Hand-over after my visit to a dealer who equips rescue and field-supply teams. They want a tracked logistics ground robot: electric and radio-controlled, to take supplies over mud and ruts where a driver would be at risk. They expect to sell about 100 a year.

What they asked for:

- Payload 200 kg of crates, on at least 1.5 x 0.75 m of floor. Ready to run without load: 450 kg.
- It travels in their van: at most 2.2 m long, 1.2 m between the wheel arches and 1.2 m high, unladen and folded up.
- At least 10 km/h on firm ground, 6 kW of drive power, and two hours of mixed driving on a charge. Supply is 74 V, to suit chargers they already hold.
- Loaded, it climbs short 25 degree slopes and parks on them.
- 200 mm clear under the hull, and no more than 25 kPa on the ground when loaded.
- IP65.
- At the far end it drops its load within 30 seconds of a radio command, with nobody near. The crew may prepare it before it leaves. These crates are robust; delicate loads are taken off by hand on the level.
- The foot of the radio aerial stands at least 1.4 m above the ground in use.
- It stops by itself if the radio link is lost. A person behind it or on its left can reach a stop button.
- With a flat battery it can be towed without opening the hull.
- The battery comes out on a hoist without taking the bed off.

Price matters, but this is a middle-priced machine, not a cheap one. We are a small steel-welding works. There is no money for casting or moulding tools, and machining hours are scarce, so dies must earn their cost on pieces that repeat by the thousand.

---

## What 650 kg on soft ground asks for

Loaded weight is (450 + 200) x 9.81 = 6.4 kN. On 25 degrees, 2.7 kN of it pulls downhill. With a tenth of the weight as rolling resistance, climbing takes about 3.3 kN.

Outer wheel axles 1,050 mm apart and cleats 150 mm wide give 6.4 kN / (2 x 1.05 x 0.15 m²) = 20 kPa. The belly lies at 225 mm.

The hull sits between the tracks and the wider bed lies above both. This leaves the whole floor free for cargo and keeps the battery low.

## Four choices that shape the machine

| Question | Taken | Rejected, and why |
|---|---|---|
| Track | Bought roller chain, 102 links of 38 mm, with a steel cleat on each | Endless rubber belt: it cannot shed links as it wears, and is replaced whole |
| Suspension | Four rocking bogies, +-8 degrees | Fixed axles: one stone lifts the hull. Sprung arms: eight springs, and eight pivots instead of four, for 11 km/h |
| Motors | Lengthwise, on right-angle gearboxes | In line with the sprockets: two motors and brakes take 2 x (160 + 57) = 434 of the 565 mm between the walls, leaving 65 mm a side for reducer, bearing and seal |
| Unloading | Bed tilts about 10 degrees; a basket rolls off | Steep tipper: 45 degrees lifts the bed 1.1 m at the lift shaft, against 0.27 m |

Two 80 x 40 x 2.5 tubes pass through the hull and carry both side beams. The whole weight on one tube end gives 6.4 kN x 135 mm / 7,935 mm³ = 109 MPa at the hull wall (120 at the true mass), in S235.

## Driving, climbing and holding

Each side has a 3 kW motor on a 14:1 gearbox that rides on the sprocket shaft, so no chain inside the hull needs tensioning. The 14-tooth sprocket has a pitch radius of 85.4 mm.

- Peak pull: 20 N m x 14 x 0.92 / 0.0854 m = 3.0 kN a side, 6.0 kN in all.
- Rated pull: 2.9 kN in all. The 25 degree climb therefore draws on the peak and must be short.
- Speed: 5,000 / 14 x 0.532 m = 190 m/min, or 11.4 km/h.
- Parking: two 11 N m spring brakes hold 2 x 11 x 14 / 0.0854 = 3.6 kN.
- Sprocket key, the harder pressed of the two on each shaft: 14.7 kN / (3 x 70 mm) = 70 MPa at peak torque.

## Keeping the track tight over a crest

Rocking bogies lengthen the track's path by about 30 mm on a crest. Slack covers a little of that. A rigid tensioner cannot give the rest, so each idler leans on a die spring that gives 14 mm before a tube stops it.

The spring must not give under drive. The track's runs leave the idler about 40 degrees apart, so peak torque pushes it with 3.02 x (1 + cos 40°) = 5.3 kN. The spring is set to (127 - 109.5) x 316 N/mm = 5.5 kN. That is a thin margin: a spring 10% weak would give by about 1 mm. The setting is renewed at every tensioning.

## Emptying the bed from afar

The basket stands on ten rollers. A catch on the hull holds it, so the robot can drive with its rear gate already open. The rising bed lifts the basket off the catch. Friction on the roller axles is about 0.25 x 8 / 30 = 0.07 of the load, against tan 10° = 0.18, so it rolls off by its own weight.

A 24 V actuator turns a shaft in the bed, whose two arms press rollers on the front lid. Bed, lift, basket and load weigh about 298 kg: 2.92 kN x 855 / 1,280 = 1.95 kN at the rollers, and x 270 / 83 = 6.3 kN at the actuator, before the gas spring helps. A load centred 0.4 m further forward adds 1.96 kN x 400 / 1,280 x 270 / 83 = 2.0 kN. The actuator is rated at 10 kN and self-locking.

Its two saddles under the bed are of 12 mm plate. In 8 mm they would see about 335 MPa at the full 10 kN, and if they gave way, the loaded bed would fall. In 12 mm they see 335 x 8 / 12 = 223 MPa, against 355 / 1.5 = 237. Their front edge is cut back beside the pin, where they bend least, to clear the actuator's motor. With 6% in hand on an estimate, their strength isn't shown yet: the stress in the outline as drawn must be worked out before release, and the plate made thicker if it is too high.

On the level, a handle at the left opens the catch and the basket is pulled out. Loaded, it could tip over the tail onto whoever pulls, so a second catch, without a handle, stops it after 363 mm until the bed rises. The last bed roller stands 780 mm behind the basket's middle, so a load centred up to 780 - 363 = 417 mm behind that middle cannot tip it. The crew must centre no load further back.

## Water out, heat out

Tail, floor and nose are one folded strip between two flat walls. Lids press a 5 mm foam gasket down to 3.5 mm on blind-tapped bosses. A bulkhead parts the battery bay from the drive bay. Nothing breathes outside air except through vents, so fans move the drive bay's heat to the steel walls.

## What a welding works makes at 100 a year

| Pieces | Material | Process and what it asks |
|---|---|---|
| Belly, hull sides | S355, 2.5 mm | Laser; four folds in the belly, none in the sides |
| Lids | S235, 2 mm | Laser, folded skirts |
| Side frames, most of the bed, guard | S235 tube | Sawn, mostly square, and welded |
| Idler forks, spring anchors | S355 plate | Laser |
| Sprocket plates | Wear steel 450 HB | Laser; teeth eased on the lathe |
| Cleats | S355, 3 mm | Stamped: 10,200 a year of each of two kinds pay for dies |
| Drive shafts | 42CrMo4 | Turned, keyseats milled, seats ground |
| Bed rollers | Acetal | Turned from rod |
| Lift and tail rollers | Aluminium 6061 | Turned, hard-anodised |
| Bogie pads | Natural rubber | Steel-rule die |
| Control box | PA12 | Nylon powder printing, no mould |

Wheels, flange bearings, chain, motors, gearboxes, brakes, actuator and the 160 Ah battery are bought.

## Wiring and stops

Cables pass the battery in a clipped bundle on each wall and cross the bulkhead in sealed glands. Cables to the bed loop round its hinge with slack for the full swing. The aerial sits at the tip of a mast that lies along the right side in the van; in use it is drawn out 200 mm and turned upright.

One loop of five closed contacts feeds contactor, brakes and lift: two stop buttons, the charging plug's switch and a switch on each brake's hand release. A handle on the nose frees both brakes for towing, and the drive then stays dead.

## Assembly and service

The hull is welded and painted first. Drive units are lowered in, and each shaft is pushed through from outside. Bogies follow, then tracks, closed with two loose pins each. Battery and electrics go in before the lids, and bed, basket and gates come last.

For service the empty basket comes off first: with the bed raised by 2 degrees it is clear of both its catches, but does not yet roll by itself. The empty bed then swings to 70 degrees on a gas spring and a catch holds it. The rear lid comes off and the battery lifts straight out.

## Check against the brief

| Target | Verdict |
|---|---|
| 200 kg; floor 1.5 x 0.75 m | Floor met: 1.67 x 0.84 m inside the basket's rails. Load to be tested |
| 450 kg ready to run | Missed: the pieces add up to about 517 kg, and the drive bay's added cooling surface comes on top. Question to the buyer: is this weight acceptable, or shall we cost a lighter build? |
| 2.2 x 1.2 x 1.2 m | Met: 1.92 (idlers fully back) x 1.07 x 1.01 m |
| 10 km/h | Met by gearing: 11.4. Rolling resistance then takes 0.7 kN x 3.2 m/s = 2.2 of the 6 kW |
| 6 kW | Met for short runs, missed as a steady rating: heat turns it down after an estimated 40 minutes. The drive bay needs more cooling surface, which adds weight. How much, and where it fits, is still to be worked out from the drives' losses; a run at 6 kW until the bay's temperature settles must show that it is enough |
| 74 V | Met by the battery: 11.8 kWh / 160 Ah = 74 V. Its charging voltage and plug must still be matched to the buyer's chargers |
| Two hours | To be tested: 11.8 kWh allows a mean draw of 5.9 kW |
| 25 degrees | Holding met, 3.6 against 2.7 kN (3.0 at the true mass). Climb to be tested |
| 200 mm clearance; 25 kPa | Met: 225 mm; 20 kPa on average, or 22 at the true mass |
| IP65 | To be tested |
| Unloading in 30 s | To be tested: the lift takes 20 s |
| Aerial foot at 1.4 m | Met: 1.62 m |
| Stop on lost link | To be tested |
| Stop buttons, towing, battery hoist | Met: one button in the tail, one under the bed's left edge; tow lugs and brake release on the nose; the 480 mm wide battery passes 505 mm between the rim bars |
| Middle price | Not costed |

Weak spots, the last two still open:

- The basket drops to the ground, which suits only robust crates.
- The whole weight on the middle of one belly rib gives an estimated 330 MPa in S355, and 330 x 717 / 650 = 364 at the true mass, over its yield point of 355. The ribs need a thicker wall.
- A stone jammed in the track can load the sprocket's outer bearing to about 8.1 kN, over its static 7.8. A bearing with a higher static rating must go in, with cap, fork bore and shaft end to suit.

The model lacks the drive bay's added cooling surface.

design.py (build123d, millimetres) builds the pieces and their assembly, and ends with product, the parts list, where each made piece names the folder of its shop programs. Part 1 of 6:

FILE: design.py
"""Tracked logistics ground robot: a sealed steel hull on two chain tracks, under a tipping bed. x forward, y left, z up."""

import math

from build123d import *


RIGHT, LEFT = SIDES = (-1, 1)
UP = (Align.CENTER, Align.CENTER, Align.MIN)
DOWN = (Align.CENTER, Align.CENTER, Align.MAX)

READY_KG, PAYLOAD_KG = 450, 200

# Stock sections: width, height, wall
BEAM_TUBE, CROSS_TUBE, MAIN_TUBE, BED_TUBE = (50, 100, 2.5), (80, 40, 2.5), (60, 40, 2), (40, 40, 2)
ROLLER_TUBE, GATE_TUBE, BASKET_TUBE, SLEEPER_TUBE, LIGHT_TUBE = (40, 40, 1.5), (40, 20, 1.5), (25, 25, 1.2), (40, 25, 1.5), (20, 20, 1.5)
RUNNER_TUBE, PIVOT_POST_TUBE = (30, 20, 1.5), (50, 50, 2.5)
SIDE_ANGLE, RAIL_ANGLE, CLAMP_ANGLE, POST_CHANNEL = (30, 50, 3), (25, 25, 3), (30, 30, 3), (50, 20, 3)
RIM_BAR, BOGIE_BAR, EDGE_BAR = (30, 5), (30, 20), (5, 40)
SLEEVE = {8: (12, 1.5), 10: (16, 2.5), 12: (16, 1.5)}  # diameter and wall of the sleeves that keep a bolt from crushing a tube
SLEEVE_PLAY, INTERFERENCE = 0.2, 0.02
CLEAR = {3: 3.4, 4: 4.5, 5: 5.5, 6: 6.6, 8: 9, 10: 11, 12: 13, 16: 17, 20: 20.5}  # holes for bolts

# Hull
SHEET, HULL_BEND = 2.5, 2.5
NOSE_X, TAIL_X, HULL_Y = 840, -880, 285
BELLY_Z, CHINE_Z, HULL_Z, SLOPE = 225, 395, 590, 155
WALL_Y, FLOOR_Z = HULL_Y - SHEET, BELLY_Z + SHEET
HULL_OUTLINE = [(TAIL_X, HULL_Z), (TAIL_X, CHINE_Z), (TAIL_X + SLOPE, BELLY_Z), (NOSE_X - SLOPE, BELLY_Z), (NOSE_X, CHINE_Z), (NOSE_X, HULL_Z)]
CROSS_X, CROSS_Z, CROSS_PROUD, CROSS_PLAY, CROSS_GUSSET = 460, 282, 10, 1.2, (70, 60, 8, 4)  # the play takes tube as rolled to EN 10219
RIM_L, RIM_Y, RIM_Z = NOSE_X - TAIL_X - 2 * SHEET, WALL_Y - RIM_BAR[0] / 2, HULL_Z - RIM_BAR[1] / 2
RIM_CROSS_L = 2 * (WALL_Y - RIM_BAR[0])
SEAM_X, DECK_X, DECK_T, DECK_SKIRT = 110, -766, 5, (3, 20)
DECK_RIB, DECK_RIB_PLAY = (30, 5), 1  # depth, thickness; two cross the hull under the front and rear walls of the pivot posts
RIM_CROSS_X = (DECK_X + 13, SEAM_X - 15, SEAM_X + 15, NOSE_X - SHEET - 15)
LID_T, LID_R, SKIRT, LID_GAP = 2, 2, 22, 1
GASKET_T, GASKET_SET, GASKET_W = 5, 3.5, 30  # free, squeezed down to the bosses, wide
BOSS, BOSS_TAP = (14, 28), (8, 17, 22)  # blind, so that no water follows a lid screw: thread, its depth, the drill's depth
LID_Z, DECK_Z = HULL_Z + GASKET_SET + LID_T, HULL_Z + DECK_T
LID_Y = HULL_Y + LID_GAP + LID_T
FRONT_LID, REAR_LID = (SEAM_X + 1, NOSE_X + LID_GAP + LID_T), (DECK_X + 1, SEAM_X - 1)
FRONT_EYES, REAR_EYES, TAIL_EYE = (130, 476, 822), (-385, 90), -862
REAR_BOLT_X, FRONT_BOLT_X, CROSS_BOLT_Y = -745, 650, 89
BLANK_SCREWS, BLANK_BOLT_AT = [(x, side * 140) for side in SIDES for x in (210, 453, 696)], (706, 540)  # they close the holes for other equipment, in the front lid and in each wall
RUNWAY, RUNWAY_X, LID_RIB_X = (35, 4, 230), 435, (490, 600)
TOW_T, TOW_Y, TOW_GAP, TOW_AT, TOW_R, TOW_HOLE = 10, 150, 26, (802, 328), 17, 14
TOW_RIB = (40, 8, 220)  # inside the nose, behind each pair of lugs
CAP_T = 3
NOSE_POST_X, NOSE_POST_Y, NOSE_POST_Z, STANDOFF_Z, BED_PAD_T = 895, 150, 420, (440, 510), 4
# Holes in the tail and nose: y, z, diameter. Stop button, fuse and isolator lie below the sweep of the rear gate
SWITCH_Z = 435
STOP_AT, FUSE_AT, ISOLATOR_AT = (-130, SWITCH_Z, 22.3), (-20, SWITCH_Z, 20.3), (90, SWITCH_Z, 50.3)
SOCKET_AT, TAIL_VENT_AT, NOSE_VENT_AT = (200, 525, 28.3), (-220, 550, 12.3), (235, 520, 12.3)
LIFT_GLAND_AT, STOP_GLAND_AT = (0, 545, 16.2), (245, 545, 16.2)
MAST_GLAND_AT, CAMERA_GLAND_AT, RELEASE_AT = (-235, 480, 16.2), (85, 440, 16.2), (235, 440, 16.2)
CAMERA_AT, CAMERA_STUD, STUD_COLLAR = (0, 482), 45, (10, 1)
CAMERA_HEAD, CAMERA_LAMP, CAMERA_OUT, CAMERA_RISE = (54, 42, 50), (58, 40), 88, 27  # the head stands so far over the foot, and its round lamp as far under it
CHEEK, CHEEK_Y = (46, 60, 4), 52  # a pair guards the stop button, another the isolator

# A bulkhead parts the battery bay from the drive bay. Both are sealed; fans carry the drives' heat to the steel walls
BULKHEAD_T, LOOM_GLAND_AT, LOOM_GLAND = 1.5, (254, 533), 40
DRAIN_AT, DRAIN_HOLE, DRAIN_BOSS, DRAIN_PLUG = (170, 236), 15, (22, 13), (16, 1.5, 10)  # in each wall, level with the floor; the plug: thread, pitch, length
BAY_FAN, MOTOR_FAN = (120, 38, 116, 46, 105), (92, 25, 88, 37, 82.5)  # side, depth, duct, hub, screws apart

# Running gear
TRACK_Y = 420
BEAM_Z, POST_X, POST_Z, BEAM_END = 298, 350, (162, 405), 615
BEAM_FACE, BEAM_TOP, BEAM_BOTTOM = BEAM_TUBE[0] / 2, BEAM_Z + BEAM_TUBE[1] / 2, BEAM_Z - BEAM_TUBE[1] / 2
BEAM_L, STUB_X = 2 * POST_X - BEAM_TUBE[1], POST_X + BEAM_TUBE[1] / 2
TAB_X, TAB = (-571, -132, 132, 571), (20, 30, 5)
WHEEL = (200, 50, 60, 20, 47, 10)  # diameter, tread, hub, bore, bearing, ribs
ROLLER, ROLLER_SLEEVE = (100, 40, 45, 12, 32, 6), (20, 3.5)
ROLLER_Z = POST_Z[1] + CAP_T + ROLLER_SLEEVE[0] / 2  # the axle lies on the post's cap, so that a slack chain sags clear of the post
WHEEL_Z, PIVOT_Z, BOGIE_REACH, BOGIE_SWING = 112, 208, 175, 8  # the swing ends with a pad squeezed by 8 of its 18 mm
WHEEL_GAP, ROCKER_T, WHEEL_WASHER = 44, 8, (21, 37, 3)
ROCKER_Y = WHEEL_GAP / 2 + WHEEL[2] + WHEEL_WASHER[2]  # inner face, from the track's middle
ROCKER_TOP, ROCKER_SHOULDER, ROCKER_ARCH, ROCKER_EYE = 16, (103, -42), -57, 20
BAR_X, PAD_T, PAD_LAYERS, PAD_SCREW_Y, PAD_SCREW = 85, 6, 3, 60, (10, 35, 22.4)  # the screw: thread, length, countersunk head
UCF204 = (86, 64, 12, 12, 60, 25.5, 2.3, 33.3, 20, 28.2)  # side, bolts, hole, flange, hub, its height, inner ring from, to, bore, outside
UCFC207, PILOT = (135, 110, 14, 9, 84, 26, -6.5, 36.4, 35, 46.1), (90, 8)  # the same of a round flange, and its pilot
SPACER_D, SPACER_BORE, POST_BORE, AXLE_HOLE = 28, 20.5, 32, SLEEVE[12][0] + SLEEVE_PLAY

# Track: long-link roller chain GOST 13568 PRD-38, a channel cleat on every link
TRACK_CHAIN = (38, 15.88, 22, 3, 21.3, 7.95, 42)  # pitch, roller, between the plates, plate, its height, pin, its length
LINKS, TEETH, LINK_GRAMS = 102, 14, 70.7
# The chain bends at every pin. Below sprocket and idler it is hinged at five of them, which part it into these runs
RUNS, RUN_PINS = ("front run", "ground run", "rising run", "hanging run"), (46, 54, 84, 92, 96)
RUN_DROP = 9  # so many degrees the front run swings to let the ground run down, where a bogie rocks over a hollow
JOINING, JOINING_PIN = (19, 21), (39, 12, 3, 35.3, 2)  # two loose pins open the track, and free two links when it has worn: length, head, its height, cross hole's place and size
CLEAT_W, CLEAT_H, CLEAT_T, CLEAT_L, CLEAT_HOLE, BEND_R = 34, 12, 3, 150, 12, 3
HORN_Y, KNEE_R, HORN_ANGLE, HORN_L = 74, 12, 60, 32
SPROCKET_X, SPROCKET_Z, IDLER_X = 712, 372, -790
SPROCKET_T, TIP_R, MUD_HOLE, MUD_R, HUB_D, HUB_L = 20, 92, 20, 58, 62, 36
TOOTH_RELIEF, RELIEF_ANGLE = 5, 30  # each side of a tooth is eased by 0.13 pitches, as in ISO 606
FORK_T, DRIVE_FORK_T, FORK_X, FORK_TOP, FORK_RELIEF = 8, 10, 598, 396, (30, 24)  # the relief clears a road wheel whose pad is squeezed flat
FORK_Y, CAP_Y = BEAM_FACE + FORK_T, BEAM_FACE + DRIVE_FORK_T
CAP_SIDE, CAP_BOLTS, CAP_FLANGE, CAP_BOSS, CAP_SPIGOT, CAP_RELIEF = 96, 64, 8, (38, 2), (62, 13), (40, 1)
B6205, B6204 = (25, 52, 15, 33.6), (20, 47, 14, 28.6)  # sealed on both sides: bore, outside, width, inner ring
TENSION, SLOT_END = (-55, 5), 24  # the idler's setting, from where it stands with the track hanging slack; 45 mm rearward leave 8 mm of slack
YOKE_T, YOKE_H, YOKE_REACH, YOKE_BASE, YOKE_PLAY = 6, 40, 98, 20, 0.5
YOKE_Y = FORK_Y + YOKE_PLAY
FORK_TIE, FORK_TIE_X, IDLER_COLLAR = (70, 8), -678, (38, 1.5)  # anchor and tie join the two forks; the tie clears the idler's teeth at the slot's front end
# The idler leans on a die spring, which a nut behind the anchor holds at 5.5 kN, more than the drive can pull. It gives when the bogies pull the track taut on a crest
RECOIL_SPRING, RECOIL_FITTED, RECOIL, RECOIL_SEAT_T, RECOIL_TUBE = (50, 25.5, 127, 316), 109.5, 14, 15, (25, 4)  # the spring: outside, bore, free length, N/mm
ANCHOR_X, ANCHOR_T, ANCHOR_W, ANCHOR_TOP, ANCHOR_EAR_Z = -518, 12, 80, 402, (310, 362)  # the forks' ears end below the spring's widest part
ROD_L, ROD_RISE = 265, 3  # the rod lies so far over the idler's axis, and the spring clears the beam
RECOIL_X, ROD_Z = ANCHOR_X - RECOIL_FITTED, SPROCKET_Z + ROD_RISE

# Drive, inside the nose: a bevel gearbox rides on each sprocket shaft, with motor and brake behind it
GEARBOX_RATIO, GEARBOX_Y, GEARBOX_D, GEARBOX_W, GEARBOX_L, QUILL = 14, 210, 136, 96, 130, (48, 100)  # the quill is its hollow shaft
TORQUE_AT, TORQUE_BUSH, TORQUE_CHEEK_T = (592, 272), (12.2, 30, 34), 5
MOTOR_FLANGE, MOTOR_PCD, MOTOR_D, MOTOR_L, MOTOR_FLANGE_T, MOTOR_FINS = 130, 145, 106, 160, 12, (28, 11, 3)
BRAKE_D, BRAKE_L, BRAKE_PCD, RELEASE_PULL, RELEASE_SWITCH = 128, 57, 112, 20, (20, 10, 16)
FAN_PLATE_X, FAN_PLATE_Y, FAN_PLATE_T, FAN_MARGIN = 490, 114, 4, 6
SHAFT_D, SHAFT_END_D, COLLAR_D = 35, 30, 42
SHAFT_Y = GEARBOX_Y - QUILL[1] / 2  # the shaft's inner end
DRIVE_HUB_L, HUB_NECK, JOURNAL_Y = 88, 54, TRACK_Y + CAP_Y - CAP_SPIGOT[1]
HUB_Y = TRACK_Y + 14 - DRIVE_HUB_L
TRACK_KEY, GEARBOX_KEY, BRAKE_KEY = (10, 8, 80, 5), (8, 7, 90, 4), (6, 6, 16, 3.5)  # DIN 6885: width, height, length, depth in the shaft
GEARBOX_SEAT, GEARBOX_KEY_Z = (*GEARBOX_KEY[:2], GEARBOX_KEY[2] + GEARBOX_KEY[0] + 1, GEARBOX_KEY[3]), GEARBOX_KEY[2] / 2  # a square-ended key, slid in from the shaft's end
SEAL, CARRIER_T, WALL_FLOAT = (35, 52, 7), 15, 2  # bearing and seal float as one on the wall, to line up with the outer bearing
RETAINER_D, RETAINER_T = 40, 4

# Bed
BED_X, BED_L, BED_Y, BED_Z, RAIL_Z = 45, 1750, 480, 718, 922
BED_FRONT, BED_REAR, FRAME_Z = BED_X + BED_L / 2, BED_X - BED_L / 2, BED_Z - BED_TUBE[1] / 2
FRAME_BOTTOM, RAIL_L, RAIL_X = BED_Z - BED_TUBE[1], BED_L - 2 * BED_TUBE[0], BED_REAR + BED_TUBE[0]
MAIN_Y, INNER_Y, BED_CROSS = 150, 320, 355
BAY_Y = (INNER_Y + ROLLER_TUBE[0] / 2, BED_Y - SIDE_ANGLE[0])  # the rollers lie between these faces of the two rails
BED_ROLLER_X, BED_ROLLER_Z, BED_ROLLER = [BED_X + x for x in (-780, -410, 0, 410, 780)], 692, (60, 108, 16.4)
SLOT, SLOT_X, RAIL_HOLE = (90, 12), [BED_X + way * x for way in SIDES for x in (440, 590, 760)], (187, 703, 10)
GUSSET = (81, 45, 12, 3)  # length, depth, depth at its tail, thickness
BED_POST_X = [BED_X + way * (BED_L - POST_CHANNEL[0]) / 2 for way in (-1, 0, 1)]
GATE_X, GATE_Z, GATE_TOP, GATE_POST_Y, GATE_SWING = BED_FRONT + 25, BED_Z - 1, 948, 215, 135
GATE_AXIS, GATE_HINGE_Y, HINGE_T, HINGE_R = (BED_FRONT + 17, 702), (-440, 0, 440), 8, 12
LATCH, CLIP_AT, CLIP_HOLE, CLIP_TURN, CLIP_GRIP, CLIP_OUT = (70, 32, 3), (BED_FRONT - 10, 493), 4.5, 35, 12.7, 80
BASKET_L, BASKET_W, BASKET_TOP, BASKET_PLAY, FLOOR_T = 1720, 900, 1010, 1.5, 6
BASKET_Z, RUNNER_Y = BED_ROLLER_Z + BED_ROLLER[0] / 2, sum(BAY_Y) / 2
RUNNER_L = 2 * (GATE_X - GATE_TUBE[0] / 2 - BED_X - 2)  # the basket's floor frame, between the shut gates
SLEEPER_Z = BASKET_Z + RUNNER_TUBE[1]
BASKET_FLOOR_Z, SLEEPER_PITCH = SLEEPER_Z + SLEEPER_TUBE[1], (RUNNER_L - SLEEPER_TUBE[0]) / 4
BAY = (BASKET_L - BASKET_TUBE[0]) / 2
FLOOR_SCREW_Y = 270
FLOOR_SCREWS = [(k * SLEEPER_PITCH, side * FLOOR_SCREW_Y) for k in range(-2, 3) for side in SIDES]
# What guides the basket, holds it down and back, and takes it over the tail. The guides are welded to suit the basket
GUIDE_T, GUIDE_ANGLE, FRONT_GUIDE_H, REAR_GUIDE_H = 2, 20, 45, 55
KEEPER_L, KEEPER_X, KEEPER_Y, KEEPER_TOP, KEEPER_GAP, BASKET_TAB = 50, (-640, 645), BAY_Y[::-1], SLEEPER_Z - 3, 3, (30, 4, 40)
TAIL_ROLLER, TAIL_ROLLER_Y, TAIL_SCREW = (28, 50, 10.2), 378, (10, 60, 8, 13, 16, 7)
CATCH, CATCH_BOLT, CATCH_TRAVEL = (30, 14, 80), (22, 8), 20
CATCH_Y, CATCH_DEPTH, CATCH_PLAY, CATCH_PLATE_T = -80, 15, 4, 4
CATCH_FERRULE, CATCH_PULL_AT, PULL_BRACKET = (10, 28), (320, 280, 625), (40, 20, 3)  # a Bowden cable leads to a handle at the lid's left edge; the bracket: width, top over the handle, thickness

# Tipping lift
TIP_AT, TIP_LUG_T, TIP_R_LUG, TIP_GAP, TIP_HEEL = (-810, 645), 12, 20, 5, (70, 10)
PIVOT_POST_TOP, PIVOT_BOSS_D = 660, 20  # low enough for the bed's end to swing round the post
# Swung up by hand on a gas spring, the bed clears the lids. A horn on an arm stops it on the spring's boss, and a catch snaps in behind that.
# With the horn unbolted the bed goes on to 74 degrees, where the spring is at its free length and comes off by hand; all on the left
SERVICE_ANGLE, STUD_AT, GAS_AT, STOP_ARM_T, GAS_LUG_T, CATCH_LEAD = 70, (-696, 529), (-271, 656), 6, 8, 8.5  # the catch leads the arm's horn by so many degrees
DOUBLER, GAS_BOSS, STOP_HORN, HORN_BOLTS = (200, 70, 5), (20, 26), (-72, 20, 30), (-30, -58)  # the horn: from and to, outward from the boss, and its width
GAS_SPRING, GAS_BALL = (638, 250, 14, 28, 321), (16, 16, 25, 32)  # length, stroke, rod, tube, its length; ball, its height, socket, its length
STOP_ARM_Y, GAS_Y = INNER_Y - ROLLER_TUBE[0] / 2, HULL_Y + GAS_BOSS[1]
LIFT_AT, LIFT_D, LIFT_JOURNAL, LIFT_SQUARE, STROKE = (740, 631), 35, 30, 22, 100
LUG_Y, LUG_BOLTS, ARM_Y, ARM_T, ARM_W, ARM_BAR, ARM_HUB = MAIN_Y + MAIN_TUBE[0] / 2, 70, 205, 12, 40, 15, 28
LIFT_ROLLER, LIFT_ROLLER_X = (104, 23, 30, 7), 470  # diameter, width, counterbore, its depth
# Lowered, the bed lies on its pads with the rollers clear, and the arms' tips lie under hooks. The actuator's rod end sets the one gap, the hooks' slots the other
LIFT_LASH, HOOK_GAP, HOOK_THROAT, HOOK_LIP, HOOK_T = 5, 4, 6, 8, 8
HOOK_BACK, HOOK_BOLTS, HOOK_FOOT, HOOK_SLOT, HOOK_LUG_T = 426, [(438, 612), (462, 612)], 24, 8, 5
LIFT_ROLLER_Z = LID_Z + RUNWAY[1] + LIFT_LASH + LIFT_ROLLER[0] / 2
ARM_L = math.dist(LIFT_AT, (LIFT_ROLLER_X, LIFT_ROLLER_Z))
ARM_ANGLE = math.degrees(math.atan2(LIFT_ROLLER_Z - LIFT_AT[1], LIFT_ROLLER_X - LIFT_AT[0]))
CRANK_R, CRANK_ANGLE, CRANK_T, SADDLE_T, CLEVIS_Y, ACTUATOR_AT = 90, 80, 8, 12, 17.5, (362, 626)
CRANK_Y, ROD_FACE, ROD_TAP, SQUARE_PLAY = 9, 372, 30, 0.05
ROD_END = (12, 16, 12, 32, 22.23, 54, 33)  # DIN ISO 12240-4 K: bore and thread, ball's width, eye's width, eye, ball, reach, thread's length
SMALL_BUSH, LARGE_BUSH = (16, 22, 13, 28, 3), (30, 38, 16, 46, 4)  # bore, outside, length under the flange, flange, its thickness
HINGE_SCREW, PIVOT_SCREW = (10, 10, 8, 13, 16, 7), (16, 20, 12, 18, 24, 11)  # ISO 7379: shoulder, thread and head, each across and long
ACTUATOR_PIN, CRANK_SCREW = (12, 60, 10, 16, 18, 9), (12, 35, 10, 16, 18, 9)

# Guard and mast
GUARD_X, GUARD_Y, GUARD_TOP, GUARD_MID, GUARD_LOW = NOSE_POST_X + 30, 535, 610, 490, 385
GUARD_BAR_Y, GUARD_LOW_Y, GUARD_SLANT, GUARD_BOLT_Z = 295, 285, 36, (475, 585)
MAST_X, MAST_Y, MAST_Z, MAST_TIP_X, MAST_OUT = NOSE_X + 16, -340, 553, -205, 200
MAST_SOCKET, MAST_SOCKET_Y, MAST_PIVOT, MAST_SCREW_Y = (32, 5, 340), -300, (21.3, 2, 340), -262
SOCKET_BOSS = (18, 6)
MAST_PIN, MAST_PIN_Y, MAST_SLOT = (6, 26), 20, 6.3  # a pin in an L-slot stops the mast at both index holes
WING_SCREW_L, MAST_INDEX, SCREW_FREE = 35, 8.5, 15 * 360  # the screw passes an index hole and bears on the far wall; so far it is undone to free the mast
MAST_HEAD, MAST_ARM, AERIAL_PLATE, AERIAL_AT = 55, 110, (95, 87, 3), (-400, 610)
MAST_REST, MAST_REST_X = (30, 6, 70), -100

# Electrics
BATTERY, BATTERY_X, BATTERY_RODS, BATTERY_LUG, BATTERY_BAR_L = (440, 480, 280), -170, (474, 400), (30, 30, 20), 496  # it lifts straight out of the rear hatch
BELLY_RIB, MAT, MAT_CORNER, MAT_Y = (30, 30, 2), (22, 80, 10), 3, 200  # three ribs take a grounding; the pack stands on the ends of the outer two, 40 mm over the belly
BELLY_RIB_PITCH, MAT_Z = (BATTERY_RODS[0] - BATTERY_LUG[0] - BELLY_RIB[0]) / 2, FLOOR_Z + BELLY_RIB[1]
BATTERY_TOP, CLAMP_GAUGE, BATTERY_ROD_L, BATTERY_EYE_X = MAT_Z + MAT[2] + BATTERY[2], 16, 335, 120
CONTROLLER, CONTROLLER_AT, CONTROLLER_BOLTS, SPREADER = (200, 120, 55), (300, 510), (184, 100), (220, 140, 5)
SHELF_X, SHELF_Z, BUFFER, BUFFER_Y = (-725, -545), 400, (25, 20, 18, 6), 225  # the buffer: across, high, its stud, its tapped hole
LOOM_D, LOOM_Z, LOOM_X, LOOM_CLIP_X, CLIP_BAND, CLIP_REACH = 22, 545, (-430, -25), (-350, -200, -50), (15, 2), 24  # the cables pass the battery in a bundle on each wall
TRAY, TRAY_X = (300, 490, 4), -610
TRAY_Z = SHELF_Z + BUFFER[1] + TRAY[2]
MODULES = {  # place on the tray, size, terminals along it
    "Receiver": ((-700, 0), (70, 50, 26), (-15, 15)),
    "Lift relay": ((-595, 0), (60, 45, 35), (-20, 0, 20)),
    "Precharge resistor": ((-505, 0), (45, 28, 16), (-14, 14)),
    "Precharge relay": ((-570, 42), (40, 24, 30), (-12, 0, 12)),
    "Converter": ((-680, 75), (110, 70, 32), (-40, -20, 20, 40)),
    "Minus busbar": ((-535, 75), (100, 30, 22), (-36, -12, 12, 36)),
    "Contactor": ((-685, 165), (60, 60, 60), (-18, 0, 18)),
    "Plus busbar": ((-535, 130), (100, 30, 22), (-36, -12, 12, 36)),
    "Main fuse": ((-550, 185), (100, 40, 36), (-32, 32)),
    "Charge fuse": ((-497, 225), (40, 24, 30), (-12, 12)),
    "Charge relay": ((-662, 222), (50, 34, 40), (-16, 0, 16)),
}
EAR, EAR_T, STUD_H = 14, 3, 12
SIDE_STOP, SIDE_STOP_AT, STOP_BRACKET_T = (68, 53, 54, 40), (250, 418, 635), 3  # a second stop button, under the left edge of the bed: side, depth, its screws
BOX, BOX_AT, BOX_WALL, BOX_FLOOR, BOX_LID = (124, 170, 46), (TRAY_X, -135), 3, 4, 3
BOX_PORTS, BOX_PORT_Z, BOX_EAR_Y, BOX_SCREWS = [23 * (k - 2.5) for k in range(6)], 16, 93, (106, 152)
BOARD, BOARD_Z = (84, 136, 1.6), 10
BOARD_HOLES = [(way * 26, y) for way in SIDES for y in (-42, 0, 42)]

FOOT, DRIVEN = 5, 800
CASE, CASE_HEIGHTS, CASE_AT = (620, 330, 30), (192, 162, 168), (280, -250)  # length, width, corner; tub, middle and top case
CASE_LID, CASE_RECESS, CASE_HANDLE, CASE_LATCH, LATCH_X = 30, 16, (200, 108, 32), (68, 140), 216  # the handle: span, drop, bar
CRATE, CRATE_X, STRAP = (775, CASE[1], 200), -424, (35, 1.5, 862)


def polar(at, r, angle):
    return at[0] + r * math.cos(math.radians(angle)), at[1] + r * math.sin(math.radians(angle))


def bearing_of(a, b):
    return math.degrees(math.atan2(b[1] - a[1], b[0] - a[0]))


def pitch_radius(chain, teeth):
    return chain[0] / 2 / math.sin(math.pi / teeth)


def lay_chain(wheels, pitch, links):
    """The pins of a chain that runs clockwise round wheels (x, z, radius), and the length that it falls short of closing."""
    pairs = list(zip(wheels, wheels[1:] + wheels[:1]))
    ways = [bearing_of(a, b) + math.degrees(math.asin((b[2] - a[2]) / math.dist(a[:2], b[:2]))) for a, b in pairs]
    runs = [math.sqrt(math.dist(a[:2], b[:2]) ** 2 - (b[2] - a[2]) ** 2) for a, b in pairs]
    wraps = [b[2] * math.radians((way - after) % 360) for (a, b), way, after in zip(pairs, ways, ways[1:] + ways[:1])]

    def point(s):
        s %= sum(runs + wraps)
        for (a, b), way, run, wrap in zip(pairs, ways, runs, wraps):
            if s <= run:
                return polar(polar(a, a[2], way + 90), s, way)
            if s <= run + wrap + 1e-9:
                return polar(b, b[2], way + 90 - math.degrees((s - run) / b[2]))
            s -= run + wrap

    pins, s = [point(0)], 0
    for _ in range(links):
        s += pitch
        for _ in range(6):
            s += pitch - math.dist(point(s), pins[-1])
        pins.append(point(s))
    return pins[:-1], sum(runs + wraps) - s


def closed_chain(wheels_at, z, pitch, links):
    """Lets the last bend sink from z until the chain closes: its pins."""
    for _ in range(30):
        pins, short = lay_chain(wheels_at(z), pitch, links)
        z += short
    return pins


def gap_angle(centre, wrap):
    """The way to the pin that lies deepest in a sprocket's wrap."""
    return bearing_of(centre, min(TRACK_PINS, key=lambda p: math.dist(p, polar(centre, TRACK_R, wrap))))


TRACK_R, PLATE_HALF = pitch_radius(TRACK_CHAIN, TEETH), TRACK_CHAIN[4] / 2
TURN_R, TURN_LEAD, TURN_TRAIL = 45, 25, 65  # the chain's bends ahead of the first road wheel and behind the last
SAG_X, SAG_R = -810, 60  # the slack drops from the idler to a bend below it
OUTER_AXLE_X, TURN_Z = POST_X + BOGIE_REACH, WHEEL_Z - WHEEL[0] / 2 + PLATE_HALF + TURN_R
TRACK_PINS = closed_chain(lambda z: [(IDLER_X, SPROCKET_Z, TRACK_R), (SPROCKET_X, SPROCKET_Z, TRACK_R), (OUTER_AXLE_X + TURN_LEAD, TURN_Z, TURN_R), (-OUTER_AXLE_X - TURN_TRAIL, TURN_Z, TURN_R), (SAG_X, z, SAG_R)],
                          PIVOT_Z, TRACK_CHAIN[0], LINKS)
UPPER_LINKS, RUN_LINKS = [*range(RUN_PINS[0]), *range(RUN_PINS[-1], LINKS)], [range(a, b) for a, b in zip(RUN_PINS, RUN_PINS[1:])]
CRANK_PIN = polar(LIFT_AT, CRANK_R, CRANK_ANGLE)
ACTUATOR_L = math.dist(ACTUATOR_AT, CRANK_PIN)
GAS_SHUT, STUD_R, STOP_BEARING = math.dist(GAS_AT, STUD_AT), math.dist(TIP_AT, STUD_AT), bearing_of(TIP_AT, STUD_AT) - SERVICE_ANGLE
SLOPE_ANGLE = math.degrees(math.atan2(CHINE_Z - BELLY_Z, SLOPE))


def ring_of(r, count, start=0):
    return [polar((0, 0), r, start + 360 * k / count) for k in range(count)]


def grid_of(a, b):
    return [(i * a / 2, j * b / 2) for i in SIDES for j in SIDES]


def links_of(pins):
    """Middle and direction of each link."""
    return [(((p[0] + q[0]) / 2, (p[1] + q[1]) / 2), bearing_of(p, q)) for p, q in zip(pins, pins[1:] + pins[:1])]


# Sketches that several pieces share

def box_section(w, h, wall):
    with BuildSketch() as section:
        RectangleRounded(w, h, 2 * wall)
        RectangleRounded(w - 2 * wall, h - 2 * wall, wall, mode=Mode.SUBTRACT)
    return section.sketch


def angle_section(w, h, wall):
    return outline([(0, 0), (w, 0), (w, wall), (wall, wall), (wall, h), (0, h)])


def outline(points, radius=0, plane=Plane.XY):
    """A polygon; a third number rounds that corner, radius the others."""
    with BuildSketch(plane) as shape:
        with BuildLine():
            Polyline(*[p[:2] for p in points], close=True)
        make_face()
        for p in points:
            if r := (p[2] if len(p) > 2 else radius):
                fillet(shape.vertices().sort_by_distance((*p[:2], 0))[0], r)
    return shape.sketch


def lug_outline(points, at, r):
    """From the last point round an eye of radius r about at, to the first; the points run anticlockwise."""
    a = polar(at, r, bearing_of(at, points[-1]) + math.degrees(math.acos(r / math.dist(at, points[-1]))))
    b = polar(at, r, bearing_of(at, points[0]) - math.degrees(math.acos(r / math.dist(at, points[0]))))
    with BuildSketch() as shape:
        with BuildLine():
            Polyline(b, *points, a)
            TangentArc(a, b, tangent=(a[0] - points[-1][0], a[1] - points[-1][1]))
        make_face()
    return shape.sketch


def tooth_outline(chain, teeth, tip):
    """A sprocket with a gap on +x."""
    r, seat, flank = pitch_radius(chain, teeth), round(0.505 * chain[1], 1), 28
    foot = polar((r, 0), seat, 90 + flank)
    top = polar(foot, chain[0] / 2, flank)
    with BuildSketch() as gap:
        with BuildLine():
            ThreePointArc(foot, (r - seat, 0), (foot[0], -foot[1]))
            Polyline((foot[0], -foot[1]), (top[0], -top[1]), top, foot)
        make_face()
    with BuildSketch() as wheel:
        Circle(tip)
        with PolarLocations(0, teeth):
            add(gap.sketch, mode=Mode.SUBTRACT)
    return wheel.sketch


def half_section(points):
    return outline(points, plane=Plane.XZ)


def holes(d, places):
    """Holes right through, along z."""
    with Locations(*places):
        Hole(d / 2)


def cross_holes(d, places, along):
    """Holes right through, along x or y."""
    with Locations(*[Location(p, (0, 90, 0) if along == "x" else (90, 0, 0)) for p in places]):
        Hole(d / 2)


def keyseat(key, d, z):
    """The seat of a parallel key on the +x side of a shaft."""
    with BuildSketch(Plane((d / 2 - key[3], 0, z), x_dir=(0, 0, 1), z_dir=(1, 0, 0))) as seat:
        SlotOverall(key[2], key[0])
    extrude(seat.sketch, key[1], mode=Mode.SUBTRACT)


def keyway_top(key, d):
    return d / 2 + key[1] - key[3] + 0.3


def keyway(key, d):
    """The keyway on the +x side of a bore."""
    Box(keyway_top(key, d), key[0], 200, align=(Align.MIN, Align.CENTER, Align.CENTER), mode=Mode.SUBTRACT)


def cut_tube(section, length):
    with BuildPart() as tube:
        extrude(box_section(*section), length)
    return tube.part


def bolt_sleeve(bolt, length):
    d, wall = SLEEVE[bolt]
    with BuildPart() as sleeve:
        Cylinder(d / 2, length, align=UP)
        Hole(d / 2 - wall)
    return sleeve.part


def tube_cap(section):
    with BuildPart() as cap:
        with BuildSketch():
            RectangleRounded(section[0], section[1], 2 * section[2])
        extrude(amount=CAP_T)
    return cap.part


# Hull

TAIL_HOLES, NOSE_HOLES = (STOP_AT, ISOLATOR_AT, SOCKET_AT, FUSE_AT, TAIL_VENT_AT, LIFT_GLAND_AT, STOP_GLAND_AT), (MAST_GLAND_AT, CAMERA_GLAND_AT, RELEASE_AT, NOSE_VENT_AT)
WINDOW = (CROSS_TUBE[0] + CROSS_PLAY, CROSS_TUBE[1] + CROSS_PLAY, 2 * CROSS_TUBE[2])  # for a cross tube
WALL_BOLTS = ring_of(UCFC207[1] / 2, 4, 45)


def make_belly():
    """Tail, floor and nose, folded from one strip."""
    with BuildPart() as belly:
        with BuildSketch(Plane.XZ.offset(-WALL_Y)):
            add(outline([(x, z + 2 * SHEET, 0) if z == HULL_Z else (x, z) for x, z in HULL_OUTLINE], HULL_BEND + SHEET))
            offset(amount=-SHEET, mode=Mode.SUBTRACT)
        extrude(amount=2 * WALL_Y)
        split(bisect_by=Plane.XY.offset(HULL_Z), keep=Keep.BOTTOM)
        for x, wall in ((TAIL_X, TAIL_HOLES), (NOSE_X, NOSE_HOLES)):
            for y, z, d in wall:
                with Locations(Location((x, y, z), (0, 90, 0))):
                    Cylinder(d / 2, 4 * SHEET, mode=Mode.SUBTRACT)
    return belly.part


def make_hull_side():
    with BuildPart() as side:
        with BuildSketch():
            add(outline([(x, z, 0) if z == HULL_Z else (x, z) for x, z in HULL_OUTLINE], HULL_BEND + SHEET))
            with Locations(*[(end * CROSS_X, CROSS_Z + CROSS_PLAY / 2) for end in SIDES]):
                RectangleRounded(*WINDOW, mode=Mode.SUBTRACT)
        extrude(amount=SHEET)
        with Locations((SPROCKET_X, SPROCKET_Z)):
            Hole((PILOT[0] + WALL_FLOAT) / 2)
            holes(12 + WALL_FLOAT, WALL_BOLTS)
        holes(DRAIN_HOLE, [DRAIN_AT])
        holes(CLEAR[8], [BLANK_BOLT_AT])
    return side.part


def make_drain_boss():
    with BuildPart() as boss:
        Cylinder(DRAIN_BOSS[0] / 2, DRAIN_BOSS[1], align=UP)
        Hole(DRAIN_PLUG[0] / 2)
    return boss.part


def make_belly_rib():
    return cut_tube(BELLY_RIB, 2 * WALL_Y)


def make_bulkhead():
    with BuildPart() as wall:
        extrude(outline([(-WALL_Y, FLOOR_Z), (WALL_Y, FLOOR_Z), (WALL_Y, HULL_Z - RIM_BAR[1]), (-WALL_Y, HULL_Z - RIM_BAR[1])], 1), BULKHEAD_T)
        holes(LOOM_GLAND + 0.3, [(side * LOOM_GLAND_AT[0], LOOM_GLAND_AT[1]) for side in SIDES])
    return wall.part


RIM_HOLES = [x - TAIL_X - SHEET for x in (TAIL_EYE, REAR_BOLT_X, *REAR_EYES, *FRONT_EYES, FRONT_BOLT_X)]
RIM_CROSS_HOLES, BOSS_HOLE = [RIM_CROSS_L / 2 + side * CROSS_BOLT_Y for side in SIDES], BOSS[0] + SLEEVE_PLAY


def make_rim_bar():
    with BuildPart() as bar:
        Box(*RIM_BAR, RIM_L, align=UP)
        cross_holes(BOSS_HOLE, [(0, 0, z) for z in RIM_HOLES], "y")
    return bar.part


def make_rim_cross_bar():
    with BuildPart() as bar:
        Box(*RIM_BAR, RIM_CROSS_L, align=UP)
        cross_holes(BOSS_HOLE, [(0, 0, z) for z in RIM_CROSS_HOLES], "y")
    return bar.part


def make_lid_boss():
    thread, deep, drilled = BOSS_TAP
    with BuildPart() as boss:
        Cylinder(BOSS[0] / 2, BOSS[1], align=UP)
        with Locations((0, 0, BOSS[1])):
            Hole(thread / 2, deep)
            Hole(6.8 / 2, drilled)
    return boss.part


TAIL_EYES = [(TAIL_EYE, side * RIM_Y) for side in SIDES]


def make_tail_deck():
    with BuildPart() as deck:
        extrude(outline([(TAIL_X, -HULL_Y), (DECK_X, -HULL_Y), (DECK_X, HULL_Y), (TAIL_X, HULL_Y)], 2), DECK_T)
        holes(BOSS_HOLE, TAIL_EYES)
    return deck.part


def make_deck_rib():
    """Takes the bed's loads from the tail deck into both walls. Its ends are notched to pass under the rim bars."""
    foot, ledge, notch = HULL_Z - DECK_RIB[0], HULL_Z - RIM_BAR[1], RIM_CROSS_L / 2 - DECK_RIB_PLAY
    with BuildPart() as rib:
        extrude(outline([(-WALL_Y, foot), (WALL_Y, foot), (WALL_Y, ledge), (notch, ledge), (notch, HULL_Z), (-notch, HULL_Z), (-notch, ledge), (-WALL_Y, ledge)], DECK_RIB_PLAY), DECK_RIB[1])
    return rib.part


def make_deck_skirt():
    """Carries the line of the lids' skirts on to the tail."""
    with BuildPart() as skirt:
        Box(*DECK_SKIRT, DECK_X - TAIL_X, align=UP)
    return skirt.part


LID_EYES = [(x, side * RIM_Y) for side in SIDES for x in (*REAR_EYES, *FRONT_EYES)]
SIDE_BOLTS = [(x, side * RIM_Y) for side in SIDES for x in (REAR_BOLT_X, FRONT_BOLT_X)]
CROSS_BOLTS = [(x, side * CROSS_BOLT_Y) for x in RIM_CROSS_X for side in SIDES]
LID_HOLES = LID_EYES + SIDE_BOLTS + CROSS_BOLTS
FRONT_LID_HOLES, REAR_LID_HOLES = [at for at in LID_HOLES if at[0] > SEAM_X], [at for at in LID_HOLES if at[0] < SEAM_X]
LID_FOLD = LID_R + LID_T


def skirt_section(edge, plane):
    """A skirt that is folded down at edge, with its bend."""
    return outline([(edge - LID_FOLD - 1, 0), (edge, 0, LID_FOLD), (edge, -SKIRT), (edge - LID_T, -SKIRT), (edge - LID_T, -LID_T, LID_R), (edge - LID_FOLD - 1, -LID_T)], plane=plane)


def make_front_lid():
    rear, front = FRONT_LID
    with BuildPart() as lid:
        with Locations((rear, 0, 0)):
            Box(front - LID_FOLD - rear, 2 * (LID_Y - LID_FOLD), LID_T, align=(Align.MIN, Align.CENTER, Align.MAX))
        extrude(skirt_section(LID_Y, Plane.YZ.offset(rear)), front - LID_FOLD - rear, dir=(1, 0, 0))
        mirror(about=Plane.XZ)
        extrude(skirt_section(front, Plane.XZ), LID_Y - LID_FOLD, both=True)
        holes(CLEAR[8], FRONT_LID_HOLES)
        holes(CLEAR[6], BLANK_SCREWS)
    return lid.part


def make_rear_lid():
    rear, front = REAR_LID
    with BuildPart() as lid:
        with Locations((rear, 0, 0)):
            Box(front - rear, 2 * (LID_Y - LID_FOLD), LID_T, align=(Align.MIN, Align.CENTER, Align.MAX))
        extrude(skirt_section(LID_Y, Plane.YZ.offset(rear)), front - rear, dir=(1, 0, 0))
        mirror(about=Plane.XZ)
        holes(CLEAR[8], REAR_LID_HOLES)
    return lid.part


def gasket(rear, front, places):
    with BuildPart() as frame:
        with BuildSketch():
            with Locations(((rear + front) / 2, 0)):
                RectangleRounded(front - rear, 2 * WALL_Y, 3)
                RectangleRounded(front - rear - 2 * GASKET_W, 2 * (WALL_Y - GASKET_W), 3, mode=Mode.SUBTRACT)
        extrude(amount=GASKET_T)
        holes(BOSS_HOLE, places)
    return frame.part


def make_front_gasket():
    return gasket(FRONT_LID[0], NOSE_X - SHEET, FRONT_LID_HOLES)


def make_rear_gasket():
    return gasket(*REAR_LID, REAR_LID_HOLES)


def make_runway():
    """The strip on the front lid that a lift roller runs on."""
    with BuildPart() as strip:
        Box(*RUNWAY, align=UP)
    return strip.part


LID_RIB_L = 2 * (ARM_Y + ARM_T)


def make_lid_rib():
    return cut_tube(LIGHT_TUBE, LID_RIB_L)


RIB_REAR, RIB_TOP = LID_RIB_X[0] - LIGHT_TUBE[0] / 2, LID_Z + LIGHT_TUBE[1]


def make_arm_hook():
    """A lift arm's tip lies under its lip, and draws out of it as the lift starts. The lip's slope leads the tip in."""
    lip, under, throat = LIFT_ROLLER_X + HOOK_LIP, LIFT_ROLLER_Z + ARM_W / 2 + HOOK_GAP, LIFT_ROLLER_X - ARM_W / 2 - HOOK_THROAT
    toe, (sole, instep) = HOOK_BOLTS[1][0] + HOOK_FOOT / 2, (HOOK_BOLTS[1][1] + way * HOOK_FOOT / 2 for way in SIDES)
    with BuildPart() as hook:
        extrude(outline([(HOOK_BACK, sole, 3), (toe, sole, 3), (toe, instep, 3), (throat, instep, 12), (throat, under, 14), (LIFT_ROLLER_X + 2, under), (lip, under + 4), (lip, under + 14, 4), (HOOK_BACK, under + 24, 12)]), HOOK_T)
        holes(8, HOOK_BOLTS)
    return hook.part

def make_hook_lug():
    """Stands on the lid and its rear rib. Its slots set the hook's height."""
    top = HOOK_BOLTS[0][1] + HOOK_FOOT / 2 + HOOK_SLOT / 2
    with BuildPart() as lug:
        with BuildSketch():
            add(outline([(HOOK_BACK, LID_Z), (RIB_REAR, LID_Z), (RIB_REAR, RIB_TOP), (LID_RIB_X[0] + 6, RIB_TOP), (RIB_REAR, top, 10), (HOOK_BACK, top, 4)]))
            with Locations(*HOOK_BOLTS):
                SlotCenterToCenter(HOOK_SLOT, CLEAR[8], rotation=90, mode=Mode.SUBTRACT)
        extrude(amount=HOOK_LUG_T)
    return lug.part


CATCH_X = BED_X + SLEEPER_PITCH - SLEEPER_TUBE[0] / 2 - CATCH_PLAY - CATCH_BOLT[0] / 2
SECOND_CATCH_X = CATCH_X + SLEEPER_TUBE[0] + 2 * CATCH_PLAY + CATCH_BOLT[0]  # just ahead of the same sleeper; it stops the next one
CATCH_TOP = SLEEPER_Z + CATCH_DEPTH - CATCH_TRAVEL - 1


def make_catch_plate():
    """Stands on the lid and both its ribs."""
    back, front, toe = CATCH_X - CATCH[0] / 2, SECOND_CATCH_X + CATCH[0] / 2 + 4, LID_RIB_X[1] + LIGHT_TUBE[0] / 2
    with BuildPart() as plate:
        extrude(outline([(back, LID_Z), (RIB_REAR, LID_Z), (RIB_REAR, RIB_TOP), (toe, RIB_TOP), (toe, RIB_TOP + 12, 4), (front, RIB_TOP + 50, 30), (front, CATCH_TOP - 5, 4), (back, CATCH_TOP - 5, 4)]), CATCH_PLATE_T)
    return plate.part


def make_pull_bracket():
    """About the hole for the basket catch's handle."""
    width, top, t = PULL_BRACKET
    foot = LID_Z - CATCH_PULL_AT[2]
    with BuildPart() as bracket:
        extrude(outline([(-width / 2, foot), (width / 2, foot), (width / 2, top, 10), (-width / 2, top, 10)]), t)
        Hole(RELEASE_AT[2] / 2)
    return bracket.part


CROSS_L = 2 * (TRACK_Y + BEAM_FACE + CROSS_PROUD)


def make_cross_tube():
    return cut_tube(CROSS_TUBE, CROSS_L)


def make_cross_tube_cap():
    return tube_cap(CROSS_TUBE)


def make_cross_gusset():
    length, height, nib, t = CROSS_GUSSET
    with BuildPart() as gusset:
        extrude(outline([(0, 0), (length, 0), (length, nib, 2), (nib, height, 2), (0, height)]), t)
    return gusset.part


def nose_slope(z):
    return NOSE_X - SLOPE * (CHINE_Z - z) / (CHINE_Z - BELLY_Z)


def make_tow_lug():
    with BuildPart() as lug:
        extrude(lug_outline([(nose_slope(z), z) for z in (TOW_AT[1] + TOW_R, TOW_AT[1] - TOW_R)], TOW_AT, TOW_R), TOW_T)
        holes(TOW_HOLE, [TOW_AT])
    return lug.part


def make_tow_rib():
    with BuildPart() as rib:
        Box(*TOW_RIB, align=UP)
    return rib.part


NOSE_POST_L, STANDOFF_L = FRAME_BOTTOM - BED_PAD_T - CAP_T - NOSE_POST_Z, NOSE_POST_X - BED_TUBE[0] / 2 - NOSE_X


def make_nose_post():
    with BuildPart() as post:
        extrude(box_section(*BED_TUBE), NOSE_POST_L)
        cross_holes(SLEEVE[8][0] + SLEEVE_PLAY, [(0, 0, z - NOSE_POST_Z) for z in GUARD_BOLT_Z], "x")
    return post.part


def make_post_sleeve():
    return bolt_sleeve(8, BED_TUBE[0])


def make_nose_post_cap():
    return tube_cap(BED_TUBE)


def make_bed_pad():
    with BuildPart() as pad:
        with BuildSketch():
            RectangleRounded(*BED_TUBE[:2], 2 * BED_TUBE[2])
        extrude(amount=BED_PAD_T)
    return pad.part


def make_post_standoff():
    return cut_tube(BED_TUBE, STANDOFF_L)


PIVOT_POST_L, PIVOT_BOSS_AT = PIVOT_POST_TOP - DECK_Z, (0, 0, TIP_AT[1] - DECK_Z)


def make_pivot_post():
    with BuildPart() as post:
        extrude(box_section(*PIVOT_POST_TUBE), PIVOT_POST_L)
        cross_holes(PIVOT_BOSS_D + SLEEVE_PLAY, [PIVOT_BOSS_AT], "y")
    return post.part


def make_pivot_post_cap():
    return tube_cap(PIVOT_POST_TUBE)


def make_pivot_boss():
    """Welded through both walls of a post, and tapped for the bed's hinge screw."""
    with BuildPart() as boss:
        Cylinder(PIVOT_BOSS_D / 2, PIVOT_POST_TUBE[1], align=UP)
        Hole(PIVOT_SCREW[2] / 2)
    return boss.part


def make_switch_cheek():
    out, height, t = CHEEK
    with BuildPart() as cheek:
        extrude(outline([(0, -height / 2), (0, height / 2), (-out, height / 4, 8), (-out, -height / 4, 8)]), t)
    return cheek.part


def make_doubler():
    with BuildPart() as doubler:
        with BuildSketch():
            RectangleRounded(*DOUBLER[:2], 20)
        extrude(amount=DOUBLER[2])
        Hole(GAS_BOSS[0] / 2 + 0.15)
    return doubler.part


def make_gas_boss():
    """Takes a ball stud of the gas spring."""
    with BuildPart() as boss:
        Cylinder(GAS_BOSS[0] / 2, GAS_BOSS[1], align=UP)
        Hole(10 / 2)
    return boss.part


CROSS_FRONT, CROSS_TOP, FAN_SCREWS = CROSS_X + CROSS_TUBE[0] / 2, CROSS_Z + CROSS_TUBE[1] / 2, grid_of(MOTOR_FAN[4], MOTOR_FAN[4])


def make_torque_cheek():
    """Stands on the floor against the cross tube; a pair holds a gearbox's torque arm."""
    x, z = TORQUE_AT
    with BuildPart() as cheek:
        extrude(outline([(CROSS_FRONT, FLOOR_Z), (x + 35, FLOOR_Z), (x + 20, z + 22, 15), (CROSS_FRONT, z + 22)]), TORQUE_CHEEK_T)
        holes(CLEAR[12], [TORQUE_AT])
    return cheek.part


def make_fan_plate():
    """About the fan, which blows on a motor's fins."""
    half, foot = MOTOR_FAN[0] / 2 + FAN_MARGIN, CROSS_TOP - SPROCKET_Z
    with BuildPart() as plate:
        extrude(outline([(-half, foot), (CROSS_FRONT - FAN_PLATE_X, foot), (half, -half, 8), (half, half, 8), (-half, half, 8)]), FAN_PLATE_T)
        Hole(MOTOR_FAN[2] / 2)
        holes(4, FAN_SCREWS)
    return plate.part


BAY_FAN_X, BAY_FAN_SCREWS = CROSS_X - CROSS_TUBE[0] / 2 - FAN_PLATE_T, grid_of(BAY_FAN[4], BAY_FAN[4])


def make_bay_fan_plate():
    """About the fan, which drives the bay's air forward between the motors and back along the walls."""
    half, foot = BAY_FAN[0] / 2 + FAN_MARGIN, CROSS_Z - SPROCKET_Z
    with BuildPart() as plate:
        extrude(outline([(-half, foot), (half, foot), (half, half), (-half, half)], 8), FAN_PLATE_T)
        Hole(BAY_FAN[2] / 2)
        holes(4, BAY_FAN_SCREWS)
    return plate.part


def make_shelf():
    with BuildPart() as shelf:
        Box(*RIM_BAR, 2 * WALL_Y, align=UP)
        cross_holes(6, [(0, 0, WALL_Y + side * BUFFER_Y) for side in SIDES], "y")
    return shelf.part


def make_battery_lug():
    with BuildPart() as lug:
        Box(*BATTERY_LUG, align=UP)
        Hole(8 / 2)
    return lug.part


# Side frames

def make_beam():
    return cut_tube(BEAM_TUBE, BEAM_L)


STUB_L, WINDOW_AT = BEAM_END - STUB_X, (CROSS_Z - CROSS_PLAY / 2 - BEAM_Z, CROSS_X - STUB_X)


def make_beam_stub():
    """The beam's end, with the window for a cross tube."""
    with BuildPart() as stub:
        extrude(box_section(*BEAM_TUBE), STUB_L)
        with BuildSketch(Plane((0, *WINDOW_AT), x_dir=(0, 0, 1), z_dir=(1, 0, 0))):
            RectangleRounded(*WINDOW)
        extrude(amount=BEAM_TUBE[0], both=True, mode=Mode.SUBTRACT)
    return stub.part


POST_HOLES = [(POST_BORE, 0, PIVOT_Z), *[(SLEEVE[10][0] + SLEEVE_PLAY, y, PIVOT_Z + z) for y, z in grid_of(UCF204[1], UCF204[1])]]


def make_bogie_post():
    with BuildPart() as post:
        extrude(box_section(*BEAM_TUBE), POST_Z[1] - POST_Z[0])
        for d, y, z in POST_HOLES:
            cross_holes(d, [(0, y, z - POST_Z[0])], "x")
    return post.part


def make_roller_sleeve():
    d, wall = ROLLER_SLEEVE
    with BuildPart() as sleeve:
        Cylinder(d / 2, BEAM_TUBE[0], align=UP)
        Hole(d / 2 - wall)
    return sleeve.part


def make_pivot_sleeve():
    return bolt_sleeve(10, BEAM_TUBE[0])


def make_beam_cap():
    return tube_cap(BEAM_TUBE)


def make_beam_tab():
    with BuildPart() as tab:
        extrude(outline([(-TAB[0] / 2, 0), (-TAB[0] / 2, -TAB[1], 8), (TAB[0] / 2, -TAB[1], 8), (TAB[0] / 2, 0)]), TAB[2])
        holes(8, [(0, TAB[0] / 2 - TAB[1])])
    return tab.part


CAP_HOLES, FORK_BORE = grid_of(CAP_BOLTS, CAP_BOLTS), CAP_SPIGOT[0] + 0.1
FORK_HEEL = [(FORK_X, BEAM_BOTTOM + FORK_RELIEF[1], 3), (FORK_X + FORK_RELIEF[0], BEAM_BOTTOM, 10)]


def make_drive_fork():
    with BuildPart() as fork:
        extrude(outline([*FORK_HEEL, (656, BEAM_BOTTOM, 10), (768, 322, 10), (768, 424, 10), (660, 424, 10), (BEAM_END, BEAM_TOP, 10), (FORK_X, BEAM_TOP)]), DRIVE_FORK_T)
        with Locations((SPROCKET_X, SPROCKET_Z)):
            Hole(FORK_BORE / 2)
            holes(10, CAP_HOLES)
    return fork.part


def make_idler_fork():
    """Its front ear reaches along the beam to the anchor."""
    rear, front = IDLER_X + TENSION[0] - SLOT_END, IDLER_X + TENSION[0] + YOKE_REACH - 4
    ear = [(-FORK_X, ANCHOR_EAR_Z[0], 10), *[(ANCHOR_X, z) for z in ANCHOR_EAR_Z], (ANCHOR_X - ANCHOR_T, ANCHOR_EAR_Z[1], 10), (-BEAM_END, BEAM_TOP, 10)]
    with BuildPart() as fork:
        with BuildSketch():
            add(outline([*[(-x, z, r) for x, z, r in FORK_HEEL[::-1]], *ear, (front, BEAM_TOP, 3), (front, FORK_TOP, 20), (rear, FORK_TOP, 25), (rear, 340, 25), (FORK_TIE_X - 20, BEAM_BOTTOM, 10)]))
            with Locations((IDLER_X + (sum(TENSION) + RECOIL) / 2, SPROCKET_Z)):
                SlotCenterToCenter(TENSION[1] - TENSION[0] + RECOIL, SPACER_D + 0.4, mode=Mode.SUBTRACT)
        extrude(amount=FORK_T)
    return fork.part


def make_tension_anchor():
    """About the rod, which slides in it. It straddles the beam and butts on the forks' ears; its seam with the beam lies in front, clear of the spring."""
    foot, saddle, top = ANCHOR_EAR_Z[0] - ROD_Z, BEAM_TOP - ROD_Z, ANCHOR_TOP - ROD_Z
    inner, outer = BEAM_FACE + CROSS_PLAY / 2, ANCHOR_W / 2
    half = [(inner, saddle, 3), (inner, foot, 2), (outer, foot, 2), (outer, top, 20)]
    with BuildPart() as anchor:
        extrude(outline(half + [(-y, z, r) for y, z, r in half[::-1]]), ANCHOR_T)
        Hole(CLEAR[16] / 2)
    return anchor.part


def make_recoil_seat():
    with BuildPart() as seat:
        Cylinder(RECOIL_SPRING[0] / 2, RECOIL_SEAT_T, align=UP)
        Hole(CLEAR[16] / 2)
    return seat.part


RECOIL_TUBE_L = RECOIL_FITTED - RECOIL


def make_recoil_tube():
    """Guides the spring, and meets the anchor before the spring is overloaded."""
    d, wall = RECOIL_TUBE
    with BuildPart() as tube:
        Cylinder(d / 2, RECOIL_TUBE_L, align=UP)
        Hole(d / 2 - wall)
    return tube.part


def make_fork_tie():
    with BuildPart() as tie:
        Box(*FORK_TIE, BEAM_TUBE[0], align=UP)
    return tie.part


def make_yoke_leg():
    with BuildPart() as leg:
        extrude(lug_outline([(YOKE_REACH + YOKE_BASE / 2, -YOKE_H / 2), (YOKE_REACH + YOKE_BASE / 2, YOKE_H / 2)], (0, 0), YOKE_H / 2), YOKE_T)
        Hole(CLEAR[20] / 2)
    return leg.part


def make_yoke_base():
    with BuildPart() as base:
        Box(YOKE_BASE, YOKE_H, 2 * YOKE_Y, align=UP)
        cross_holes(16, [(0, ROD_RISE, YOKE_Y)], "x")
    return base.part


# Bogies

AXLE_AT = (BOGIE_REACH, WHEEL_Z - PIVOT_Z)


def make_rocker():
    upper = polar(AXLE_AT, ROCKER_EYE, bearing_of(AXLE_AT, ROCKER_SHOULDER) - math.degrees(math.acos(ROCKER_EYE / math.dist(AXLE_AT, ROCKER_SHOULDER))))
    arch = (0, ROCKER_ARCH)
    lower = polar(AXLE_AT, ROCKER_EYE, bearing_of(AXLE_AT, arch) + math.degrees(math.acos(ROCKER_EYE / math.dist(AXLE_AT, arch))))
    with BuildPart() as rocker:
        with BuildSketch():
            with BuildLine():
                Polyline((0, ROCKER_TOP), (ROCKER_SHOULDER[0], ROCKER_TOP), ROCKER_SHOULDER, upper)
                TangentArc(upper, lower, tangent=(upper[0] - ROCKER_SHOULDER[0], upper[1] - ROCKER_SHOULDER[1]))
                Polyline(lower, arch, (0, ROCKER_TOP))
            make_face()
            mirror(about=Plane.YZ)
        extrude(amount=ROCKER_T, dir=(0, 0, 1))
        holes(CLEAR[20], [(0, 0), AXLE_AT, (-AXLE_AT[0], AXLE_AT[1])])
    return rocker.part


def make_bogie_bar():
    """Welded between two rockers that are bolted up on their spacers, so that the wheels fit."""
    with BuildPart() as bar:
        Box(*BOGIE_BAR, 2 * ROCKER_Y, align=UP)
        cross_holes(PAD_SCREW[0], [(0, 0, ROCKER_Y + way * PAD_SCREW_Y) for way in SIDES], "y")
    return bar.part


PAD, PAD_HOLES = (BOGIE_BAR[0], 2 * ROCKER_Y - 4, 2), [(0, way * PAD_SCREW_Y, PAD_T) for way in SIDES]


def make_bogie_pad():
    """One layer of a bump stop."""
    with BuildPart() as pad:
        with BuildSketch():
            RectangleRounded(*PAD)
        extrude(amount=PAD_T)
        holes(CLEAR[10], PAD_HOLES)
    return pad.part


def make_pad_top():
    with BuildPart() as pad:
        add(make_bogie_pad())
        with Locations(*PAD_HOLES):
            CounterSinkHole(CLEAR[10] / 2, PAD_SCREW[2] / 2, counter_sink_angle=90)
    return pad.part


def sleeve_profile(d, bore, length, edge=0.5):
    """Radius and z round a sleeve's wall, the outside first."""
    r, b = d / 2, bore / 2
    return [(r - edge, 0), (r, edge), (r, length - edge), (r - edge, length)], [(b + edge, length), (b, length - edge), (b, edge), (b + edge, 0)]


def turned(profile):
    outside, inside = profile
    with BuildPart() as piece:
        revolve(half_section(outside + inside), Axis.Z)
    return piece.part


AXLE_SPACER = sleeve_profile(SPACER_D, SPACER_BORE, WHEEL_GAP)
PIVOT_SPACER = sleeve_profile(SPACER_D, SPACER_BORE, ROCKER_Y - BEAM_FACE - UCF204[7])
PIVOT_TUBE = sleeve_profile(SPACER_D, SPACER_BORE, 2 * (BEAM_FACE + UCF204[6]))
COLLAR_R, COLLAR_END, IDLER_SPACER_L = IDLER_COLLAR[0] / 2, BEAM_FACE - YOKE_PLAY - HUB_L / 2, YOKE_Y - HUB_L / 2  # collar and yoke share a side load between the forks
IDLER_SPACER = ([(SPACER_D / 2 - 0.5, 0), (SPACER_D / 2, 0.5), (SPACER_D / 2, IDLER_COLLAR[1]), (COLLAR_R, IDLER_COLLAR[1]), (COLLAR_R, COLLAR_END), (SPACER_D / 2, COLLAR_END),
                 *sleeve_profile(SPACER_D, SPACER_BORE, IDLER_SPACER_L)[0][2:]], sleeve_profile(SPACER_D, SPACER_BORE, IDLER_SPACER_L)[1])
IDLER_RING = sleeve_profile(SPACER_D, SPACER_BORE, HUB_L - 2 * B6204[2])
DRIVE_SPACER = sleeve_profile(COLLAR_D, SHAFT_D + 0.2, HUB_Y - HULL_Y - UCFC207[7])


def make_axle_spacer():
    return turned(AXLE_SPACER)


def make_pivot_spacer():
    return turned(PIVOT_SPACER)


def make_pivot_tube():
    return turned(PIVOT_TUBE)


def make_idler_spacer():
    return turned(IDLER_SPACER)


def make_idler_ring():
    return turned(IDLER_RING)


def make_drive_spacer():
    return turned(DRIVE_SPACER)


# Tracks and their drive

CLEAT_FOLD = BEND_R + CLEAT_T
